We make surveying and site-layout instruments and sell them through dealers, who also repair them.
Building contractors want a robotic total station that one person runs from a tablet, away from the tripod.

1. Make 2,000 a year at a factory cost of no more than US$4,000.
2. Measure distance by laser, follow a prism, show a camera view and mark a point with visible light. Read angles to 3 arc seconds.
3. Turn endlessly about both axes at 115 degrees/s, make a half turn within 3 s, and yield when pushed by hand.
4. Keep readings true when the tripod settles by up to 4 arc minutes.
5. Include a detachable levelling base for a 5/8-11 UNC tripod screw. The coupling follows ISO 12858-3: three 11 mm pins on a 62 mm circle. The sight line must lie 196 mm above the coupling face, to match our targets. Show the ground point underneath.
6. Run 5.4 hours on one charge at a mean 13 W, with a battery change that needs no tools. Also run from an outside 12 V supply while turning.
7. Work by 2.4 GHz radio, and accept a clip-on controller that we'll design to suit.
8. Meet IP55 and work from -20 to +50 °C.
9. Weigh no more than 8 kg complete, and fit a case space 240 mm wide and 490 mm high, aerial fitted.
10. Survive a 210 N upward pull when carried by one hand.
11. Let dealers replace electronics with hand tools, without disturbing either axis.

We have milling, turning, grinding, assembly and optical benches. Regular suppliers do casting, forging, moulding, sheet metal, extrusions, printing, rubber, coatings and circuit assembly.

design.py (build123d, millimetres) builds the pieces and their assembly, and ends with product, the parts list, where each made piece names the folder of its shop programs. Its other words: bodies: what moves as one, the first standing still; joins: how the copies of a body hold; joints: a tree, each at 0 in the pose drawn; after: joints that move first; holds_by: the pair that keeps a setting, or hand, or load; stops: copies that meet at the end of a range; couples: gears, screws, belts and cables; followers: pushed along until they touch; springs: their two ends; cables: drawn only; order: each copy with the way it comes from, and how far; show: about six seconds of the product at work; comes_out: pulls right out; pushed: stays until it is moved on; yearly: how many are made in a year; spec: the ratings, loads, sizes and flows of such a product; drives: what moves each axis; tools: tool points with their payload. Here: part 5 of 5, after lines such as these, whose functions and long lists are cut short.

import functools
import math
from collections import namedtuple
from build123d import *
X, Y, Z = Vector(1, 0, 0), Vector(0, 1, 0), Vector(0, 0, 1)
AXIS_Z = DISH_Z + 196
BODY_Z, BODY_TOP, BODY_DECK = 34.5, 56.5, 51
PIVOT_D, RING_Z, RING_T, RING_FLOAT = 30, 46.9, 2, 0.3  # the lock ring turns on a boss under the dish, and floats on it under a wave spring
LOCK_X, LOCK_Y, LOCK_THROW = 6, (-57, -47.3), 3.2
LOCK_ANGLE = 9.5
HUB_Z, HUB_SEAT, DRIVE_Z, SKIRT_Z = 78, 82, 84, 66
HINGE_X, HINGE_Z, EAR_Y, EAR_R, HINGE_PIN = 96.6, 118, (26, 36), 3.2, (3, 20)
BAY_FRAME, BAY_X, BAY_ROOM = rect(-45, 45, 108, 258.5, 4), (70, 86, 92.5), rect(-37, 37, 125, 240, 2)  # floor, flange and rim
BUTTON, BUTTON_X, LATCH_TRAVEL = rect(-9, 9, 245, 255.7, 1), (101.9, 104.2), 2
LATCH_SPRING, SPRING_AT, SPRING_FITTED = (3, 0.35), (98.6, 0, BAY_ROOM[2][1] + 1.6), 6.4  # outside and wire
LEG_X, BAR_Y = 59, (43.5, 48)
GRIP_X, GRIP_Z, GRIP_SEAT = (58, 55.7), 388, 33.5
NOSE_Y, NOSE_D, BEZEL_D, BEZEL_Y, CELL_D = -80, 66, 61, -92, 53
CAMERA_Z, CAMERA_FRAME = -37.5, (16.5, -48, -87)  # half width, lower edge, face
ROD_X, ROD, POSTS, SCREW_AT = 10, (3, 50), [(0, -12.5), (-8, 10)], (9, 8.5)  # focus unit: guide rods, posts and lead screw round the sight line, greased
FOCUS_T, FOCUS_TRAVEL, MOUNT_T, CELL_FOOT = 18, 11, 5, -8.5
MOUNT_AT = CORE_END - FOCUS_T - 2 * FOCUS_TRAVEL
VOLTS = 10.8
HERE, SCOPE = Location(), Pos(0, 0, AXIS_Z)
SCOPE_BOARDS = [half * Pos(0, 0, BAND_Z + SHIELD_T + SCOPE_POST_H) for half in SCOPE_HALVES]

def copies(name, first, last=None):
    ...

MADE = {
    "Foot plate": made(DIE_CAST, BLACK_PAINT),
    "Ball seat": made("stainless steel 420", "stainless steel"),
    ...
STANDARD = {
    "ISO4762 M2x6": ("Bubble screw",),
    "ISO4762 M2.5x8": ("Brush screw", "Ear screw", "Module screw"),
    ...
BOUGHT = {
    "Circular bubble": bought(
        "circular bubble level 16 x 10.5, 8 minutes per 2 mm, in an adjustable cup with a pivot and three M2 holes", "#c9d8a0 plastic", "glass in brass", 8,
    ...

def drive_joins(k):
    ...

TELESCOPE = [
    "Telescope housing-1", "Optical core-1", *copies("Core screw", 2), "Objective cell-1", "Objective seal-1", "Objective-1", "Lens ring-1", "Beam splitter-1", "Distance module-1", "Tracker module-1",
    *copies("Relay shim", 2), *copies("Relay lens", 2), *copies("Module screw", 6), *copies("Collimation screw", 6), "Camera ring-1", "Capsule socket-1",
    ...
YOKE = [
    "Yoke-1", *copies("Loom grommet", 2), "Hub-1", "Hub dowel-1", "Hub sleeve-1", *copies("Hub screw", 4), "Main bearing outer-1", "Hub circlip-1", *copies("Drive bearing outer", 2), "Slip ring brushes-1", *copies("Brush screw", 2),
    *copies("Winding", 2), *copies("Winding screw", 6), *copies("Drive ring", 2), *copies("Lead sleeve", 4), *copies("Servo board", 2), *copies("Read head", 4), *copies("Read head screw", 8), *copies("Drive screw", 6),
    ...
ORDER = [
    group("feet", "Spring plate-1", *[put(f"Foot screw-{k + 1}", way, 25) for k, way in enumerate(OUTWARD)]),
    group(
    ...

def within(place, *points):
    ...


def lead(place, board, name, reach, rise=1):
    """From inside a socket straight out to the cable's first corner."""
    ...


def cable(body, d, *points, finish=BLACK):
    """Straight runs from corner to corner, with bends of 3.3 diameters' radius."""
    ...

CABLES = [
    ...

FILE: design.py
    cable("telescope", 1.2, *lead(SCOPE_BOARDS[0], "distance", "pointer", 7), *within(SCOPE, (0, 45, 36), (0, 53, 25), (0, 53, 0), (0, 48, 0))),
    cable("telescope", 1.4, *lead(SCOPE_BOARDS[0], "distance", "focus", 7, 2.1), *within(SCOPE, (11, 45, 36), (SCREW_AT[0], 52, 25), *[(SCREW_AT[0], y, SCREW_AT[1]) for y in (52, 46)])),
    cable("telescope", 1.4, *lead(SCOPE_BOARDS[0], "distance", "module", 16), *within(SCOPE, (4.5, -54, 30), (4.5, -48, 30))),
    cable("telescope", 1, *lead(SCOPE_BOARDS[1], "video", "tracker", 8), *within(SCOPE, (-4.5, -52.5, -42), (-4.5, -52.5, -30), (-4.5, -48, -30))),
    cable("telescope", 1, *lead(SCOPE_BOARDS[1], "video", "camera", 13.5), *within(SCOPE, (4.5, -51.5, CAMERA_Z), (4.5, -56, CAMERA_Z))),
]
product = {
    "name": "Robotic total station",
    "yearly": 2000,
    "pieces": {
        **{name: {"folder": name.lower().replace(" ", "_"), **piece} for name, piece in MADE.items()},
        **{name: {"bought": size, "finish": {"ORING": "black rubber", "INSERT": "brass"}.get(size.split()[0], "stainless steel")} for size, names in STANDARD.items() for name in names},
        **BOUGHT,
    },
    "bodies": {
        "base": ["Foot plate-1"],
        "yoke": YOKE,
        "telescope": TELESCOPE,
        "focus": ["Focus cell-1", "Focus lens-1", *copies("Ball plunger", 2)],
        "focus screw": ["Focus screw-1"],
        "door": ["Battery door-1", "Latch spring-1", "Battery pad-1", "Bolt keeper-1", *copies("Keeper insert", 2), *copies("Keeper screw", 2)],
        "latch": ["Door bolt-1", "Latch button-1"],
        "battery": ["Battery-1"],
        "lock knob": ["Lock shaft-1", "Crank pin-1", "Stop pin-1", "Lock knob-1", "Knob pin-1", "Securing screw-1"],
        "lock ring": ["Lock ring-1"],
    },
    "joins": [
        *[[f"Foot knob-{k}", f"Foot screw-{k}", "press"] for k in (1, 2, 3)],
        *[[f"Foot bush-{k}", "Tribrach body-1", "glue"] for k in (1, 2, 3)],
        *[[seat, "Foot plate-1", "glue"] for seat in copies("Ball seat", 3)],
        ["Stop pin-1", "Lock shaft-1", "press"], ["Knob pin-1", "Lock knob-1", "press"], ["Laser plummet-1", "Spindle-1", "glue"], ["Socket fuse-1", "Socket lid-1", "glue"],
        ["Crank pin-1", "Lock shaft-1", "press"], ["Lock knob-1", "Lock shaft-1", "press"],
        ["Socket lid-1", "Socket housing-1", "glue"], ["Socket sleeve-1", "Socket housing-1", "glue"], *[[piece, "Hub-1", "press"] for piece in ("Main bearing outer-1", "Drive bearing outer-1", "Hub dowel-1")],
        ["Hub sleeve-1", "Hub-1", "glue"], *[[piece, "Yoke-1", "glue"] for piece in ["Labyrinth ring-1", *copies("Loom grommet", 2)]],
        *drive_joins(1), *drive_joins(2),
        ["Silicone oil-1", "Tilt vessel-1", "rests"],  # a liquid, whose level face is the tilt sensor's mirror
        ["Vessel window-1", "Tilt vessel-1", "glue"], *[[piece, "Tilt hood-1", "glue"] for piece in ("Tilt lens-1", "Tilt prism-1", "Tilt lid-1")], ["Capsule socket-1", "Telescope housing-1", "glue"],
        *[[glass, "Optical core-1", "glue"] for glass in ["Beam splitter-1", *copies("Relay lens", 2)]], *[[rod, "Optical core-1", "press"] for rod in copies("Guide rod", 2)], ["Focus lens-1", "Focus cell-1", "glue"],
        *[[nut, f"Shield plate-{k}", "press"] for k in (1, 2) for nut in copies("Cap nut", 2 * k - 1, 2 * k) + copies("Post nut", 4 * k - 3, 4 * k)],
        *[[piece, "Telescope housing-1", "glue"] for piece in ["Rear plate-1", *copies("Cap seal", 2)]], ["Objective-1", "Objective cell-1", "glue"], ["Battery bay-1", "Right cover-1", "glue"],
        ["Camera frame-1", "Telescope housing-1", "glue"], ["Camera window-1", "Camera frame-1", "glue"],
        ["Display window-1", "Front panel-1", "glue"], *[[part, "Display board-1", "solder"] for part in ["Display-1", *copies("Key switch", 3)]],
        *[[strip, "Rear panel-1", "glue"] for strip in copies("Contact strip", 2)], ["Battery contacts-1", "Battery bay-1", "glue"],
        *[[insert, "Battery door-1", "press"] for insert in copies("Keeper insert", 2)], ["Antenna pod-1", "Right cover-1", "glue"],
        ["Latch button-1", "Door bolt-1", "glue"], ["Battery pad-1", "Battery door-1", "glue"], *[[piece, "Battery bay-1", "glue"] for piece in ["Door seal-1", "Battery grip-1", *copies("Hinge pin", 2)]],
    ],

    "joints": [
        {"name": "azimuth", "type": "hinge", "on": "base", "moves": "yoke", "at": [0, 0, DRIVE_Z], "axis": [0, 0, 1]},
        {"name": "elevation", "type": "hinge", "on": "yoke", "moves": "telescope", "at": [0, 0, AXIS_Z], "axis": [1, 0, 0]},
        {"name": "focus", "type": "slide", "on": "telescope", "moves": "focus", "at": [0, FOCUS_T / 2, AXIS_Z], "axis": [0, 1, 0], "range": [-FOCUS_TRAVEL, FOCUS_TRAVEL]},
        {"name": "focus screw", "type": "hinge", "on": "telescope", "moves": "focus screw", "at": [SCREW_AT[0], -MOUNT_AT, AXIS_Z + SCREW_AT[1]], "axis": [0, 1, 0]},
        {"name": "door", "type": "hinge", "on": "yoke", "moves": "door", "at": [HINGE_X, 0, HINGE_Z], "axis": [0, 1, 0], "range": [0, 90], "after": {"latch": -LATCH_TRAVEL}, "holds_by": ["Door bolt-1", "Right cover-1"]},
        {"name": "latch", "type": "slide", "on": "door", "moves": "latch", "at": list(SPRING_AT), "axis": [0, 0, 1], "range": [-LATCH_TRAVEL, 0]},
        {"name": "battery", "type": "slide", "on": "yoke", "moves": "battery", "at": [BAY_X[0], 0, BAY_ROOM[0][1]], "axis": [1, 0, 0], "range": [0, 30], "comes_out": True, "after": {"latch": -LATCH_TRAVEL, "door": 90}},
        {"name": "lock", "type": "hinge", "on": "base", "moves": "lock knob", "at": [LOCK_X, LOCK_Y[0], BODY_Z], "axis": [0, 1, 0], "range": [-180, 0], "holds_by": ["Lock washer-1", "Lock shaft-1"]},
        {"name": "lock ring", "type": "hinge", "on": "base", "moves": "lock ring", "at": [0, 0, RING_Z], "axis": [0, 0, 1], "range": [-LOCK_ANGLE, 0]},
    ],
    "stops": [
        {"joint": "focus", "at": -FOCUS_TRAVEL, "between": ["Focus cell-1", "Optical core-1"]},
        {"joint": "focus", "at": FOCUS_TRAVEL, "between": ["Focus cell-1", "Pointer mount-1"]},
        {"joint": "door", "at": 90, "between": ["Battery door-1", "Battery bay-1"]},
        *[{"joint": "lock", "at": at, "between": ["Stop pin-1", "Tribrach body-1"]} for at in (-180, 0)],
        *[{"joint": "latch", "at": at, "between": ["Door bolt-1", "Battery door-1"]} for at in (-LATCH_TRAVEL, 0)],
    ],
    "couples": [{"follows": "focus", "drive": "focus screw", "ratio": -0.5 / 360, "between": ["Focus cell-1", "Focus screw-1"]}],
    "followers": [{"joint": "lock ring", "between": ["Lock ring-1", "Crank pin-1"], "pushed": True}],
    "springs": [{"copy": "Latch spring-1", "from": ["door", list(SPRING_AT)], "to": ["latch", list(Vector(SPRING_AT) + Z * SPRING_FITTED)]}],
    "drives": [
        {"joint": "azimuth", "by": ["Winding-1", "Outer magnets-1"], "rated": 0.15, "peak": 0.25, "speed": 115, "brake": False},
        {"joint": "elevation", "by": ["Winding-2", "Outer magnets-2"], "rated": 0.15, "peak": 0.25, "speed": 115, "brake": False},
        {"joint": "focus screw", "by": ["Focus motor-1", "Focus screw-1"], "rated": 0.0008, "peak": 0.001, "speed": 3600},
    ],
    "tools": [{"on": "Objective-1", "at": [0, BEZEL_Y, AXIS_Z], "payload_kg": 0}],
    "cables": CABLES,
    "order": ORDER,
    "show": [
        {"move": {"azimuth": 50, "elevation": -35, "focus screw": 4320}, "seconds": 1.2},
        {"move": {"azimuth": -45, "elevation": 20, "focus screw": 0}, "seconds": 1.2},
        {"move": {"azimuth": 135, "elevation": 160}, "seconds": 2.6},
        {"move": {"azimuth": 0, "elevation": 0}, "seconds": 2},
    ],
    "spec": {
        "grams": 6300, "size": [214, None, 437], "volts": VOLTS, "watts": 13, "ip": 55, "run_hours": 5.4,
        "loads": [{"on": "Handle frame-1", "newtons": 210, "way": [0, 0, 1], "at": [0, sum(BAR_Y) / 2, GRIP_Z]}],  # carried by the handle, with a jolt of three times its weight
    },
}
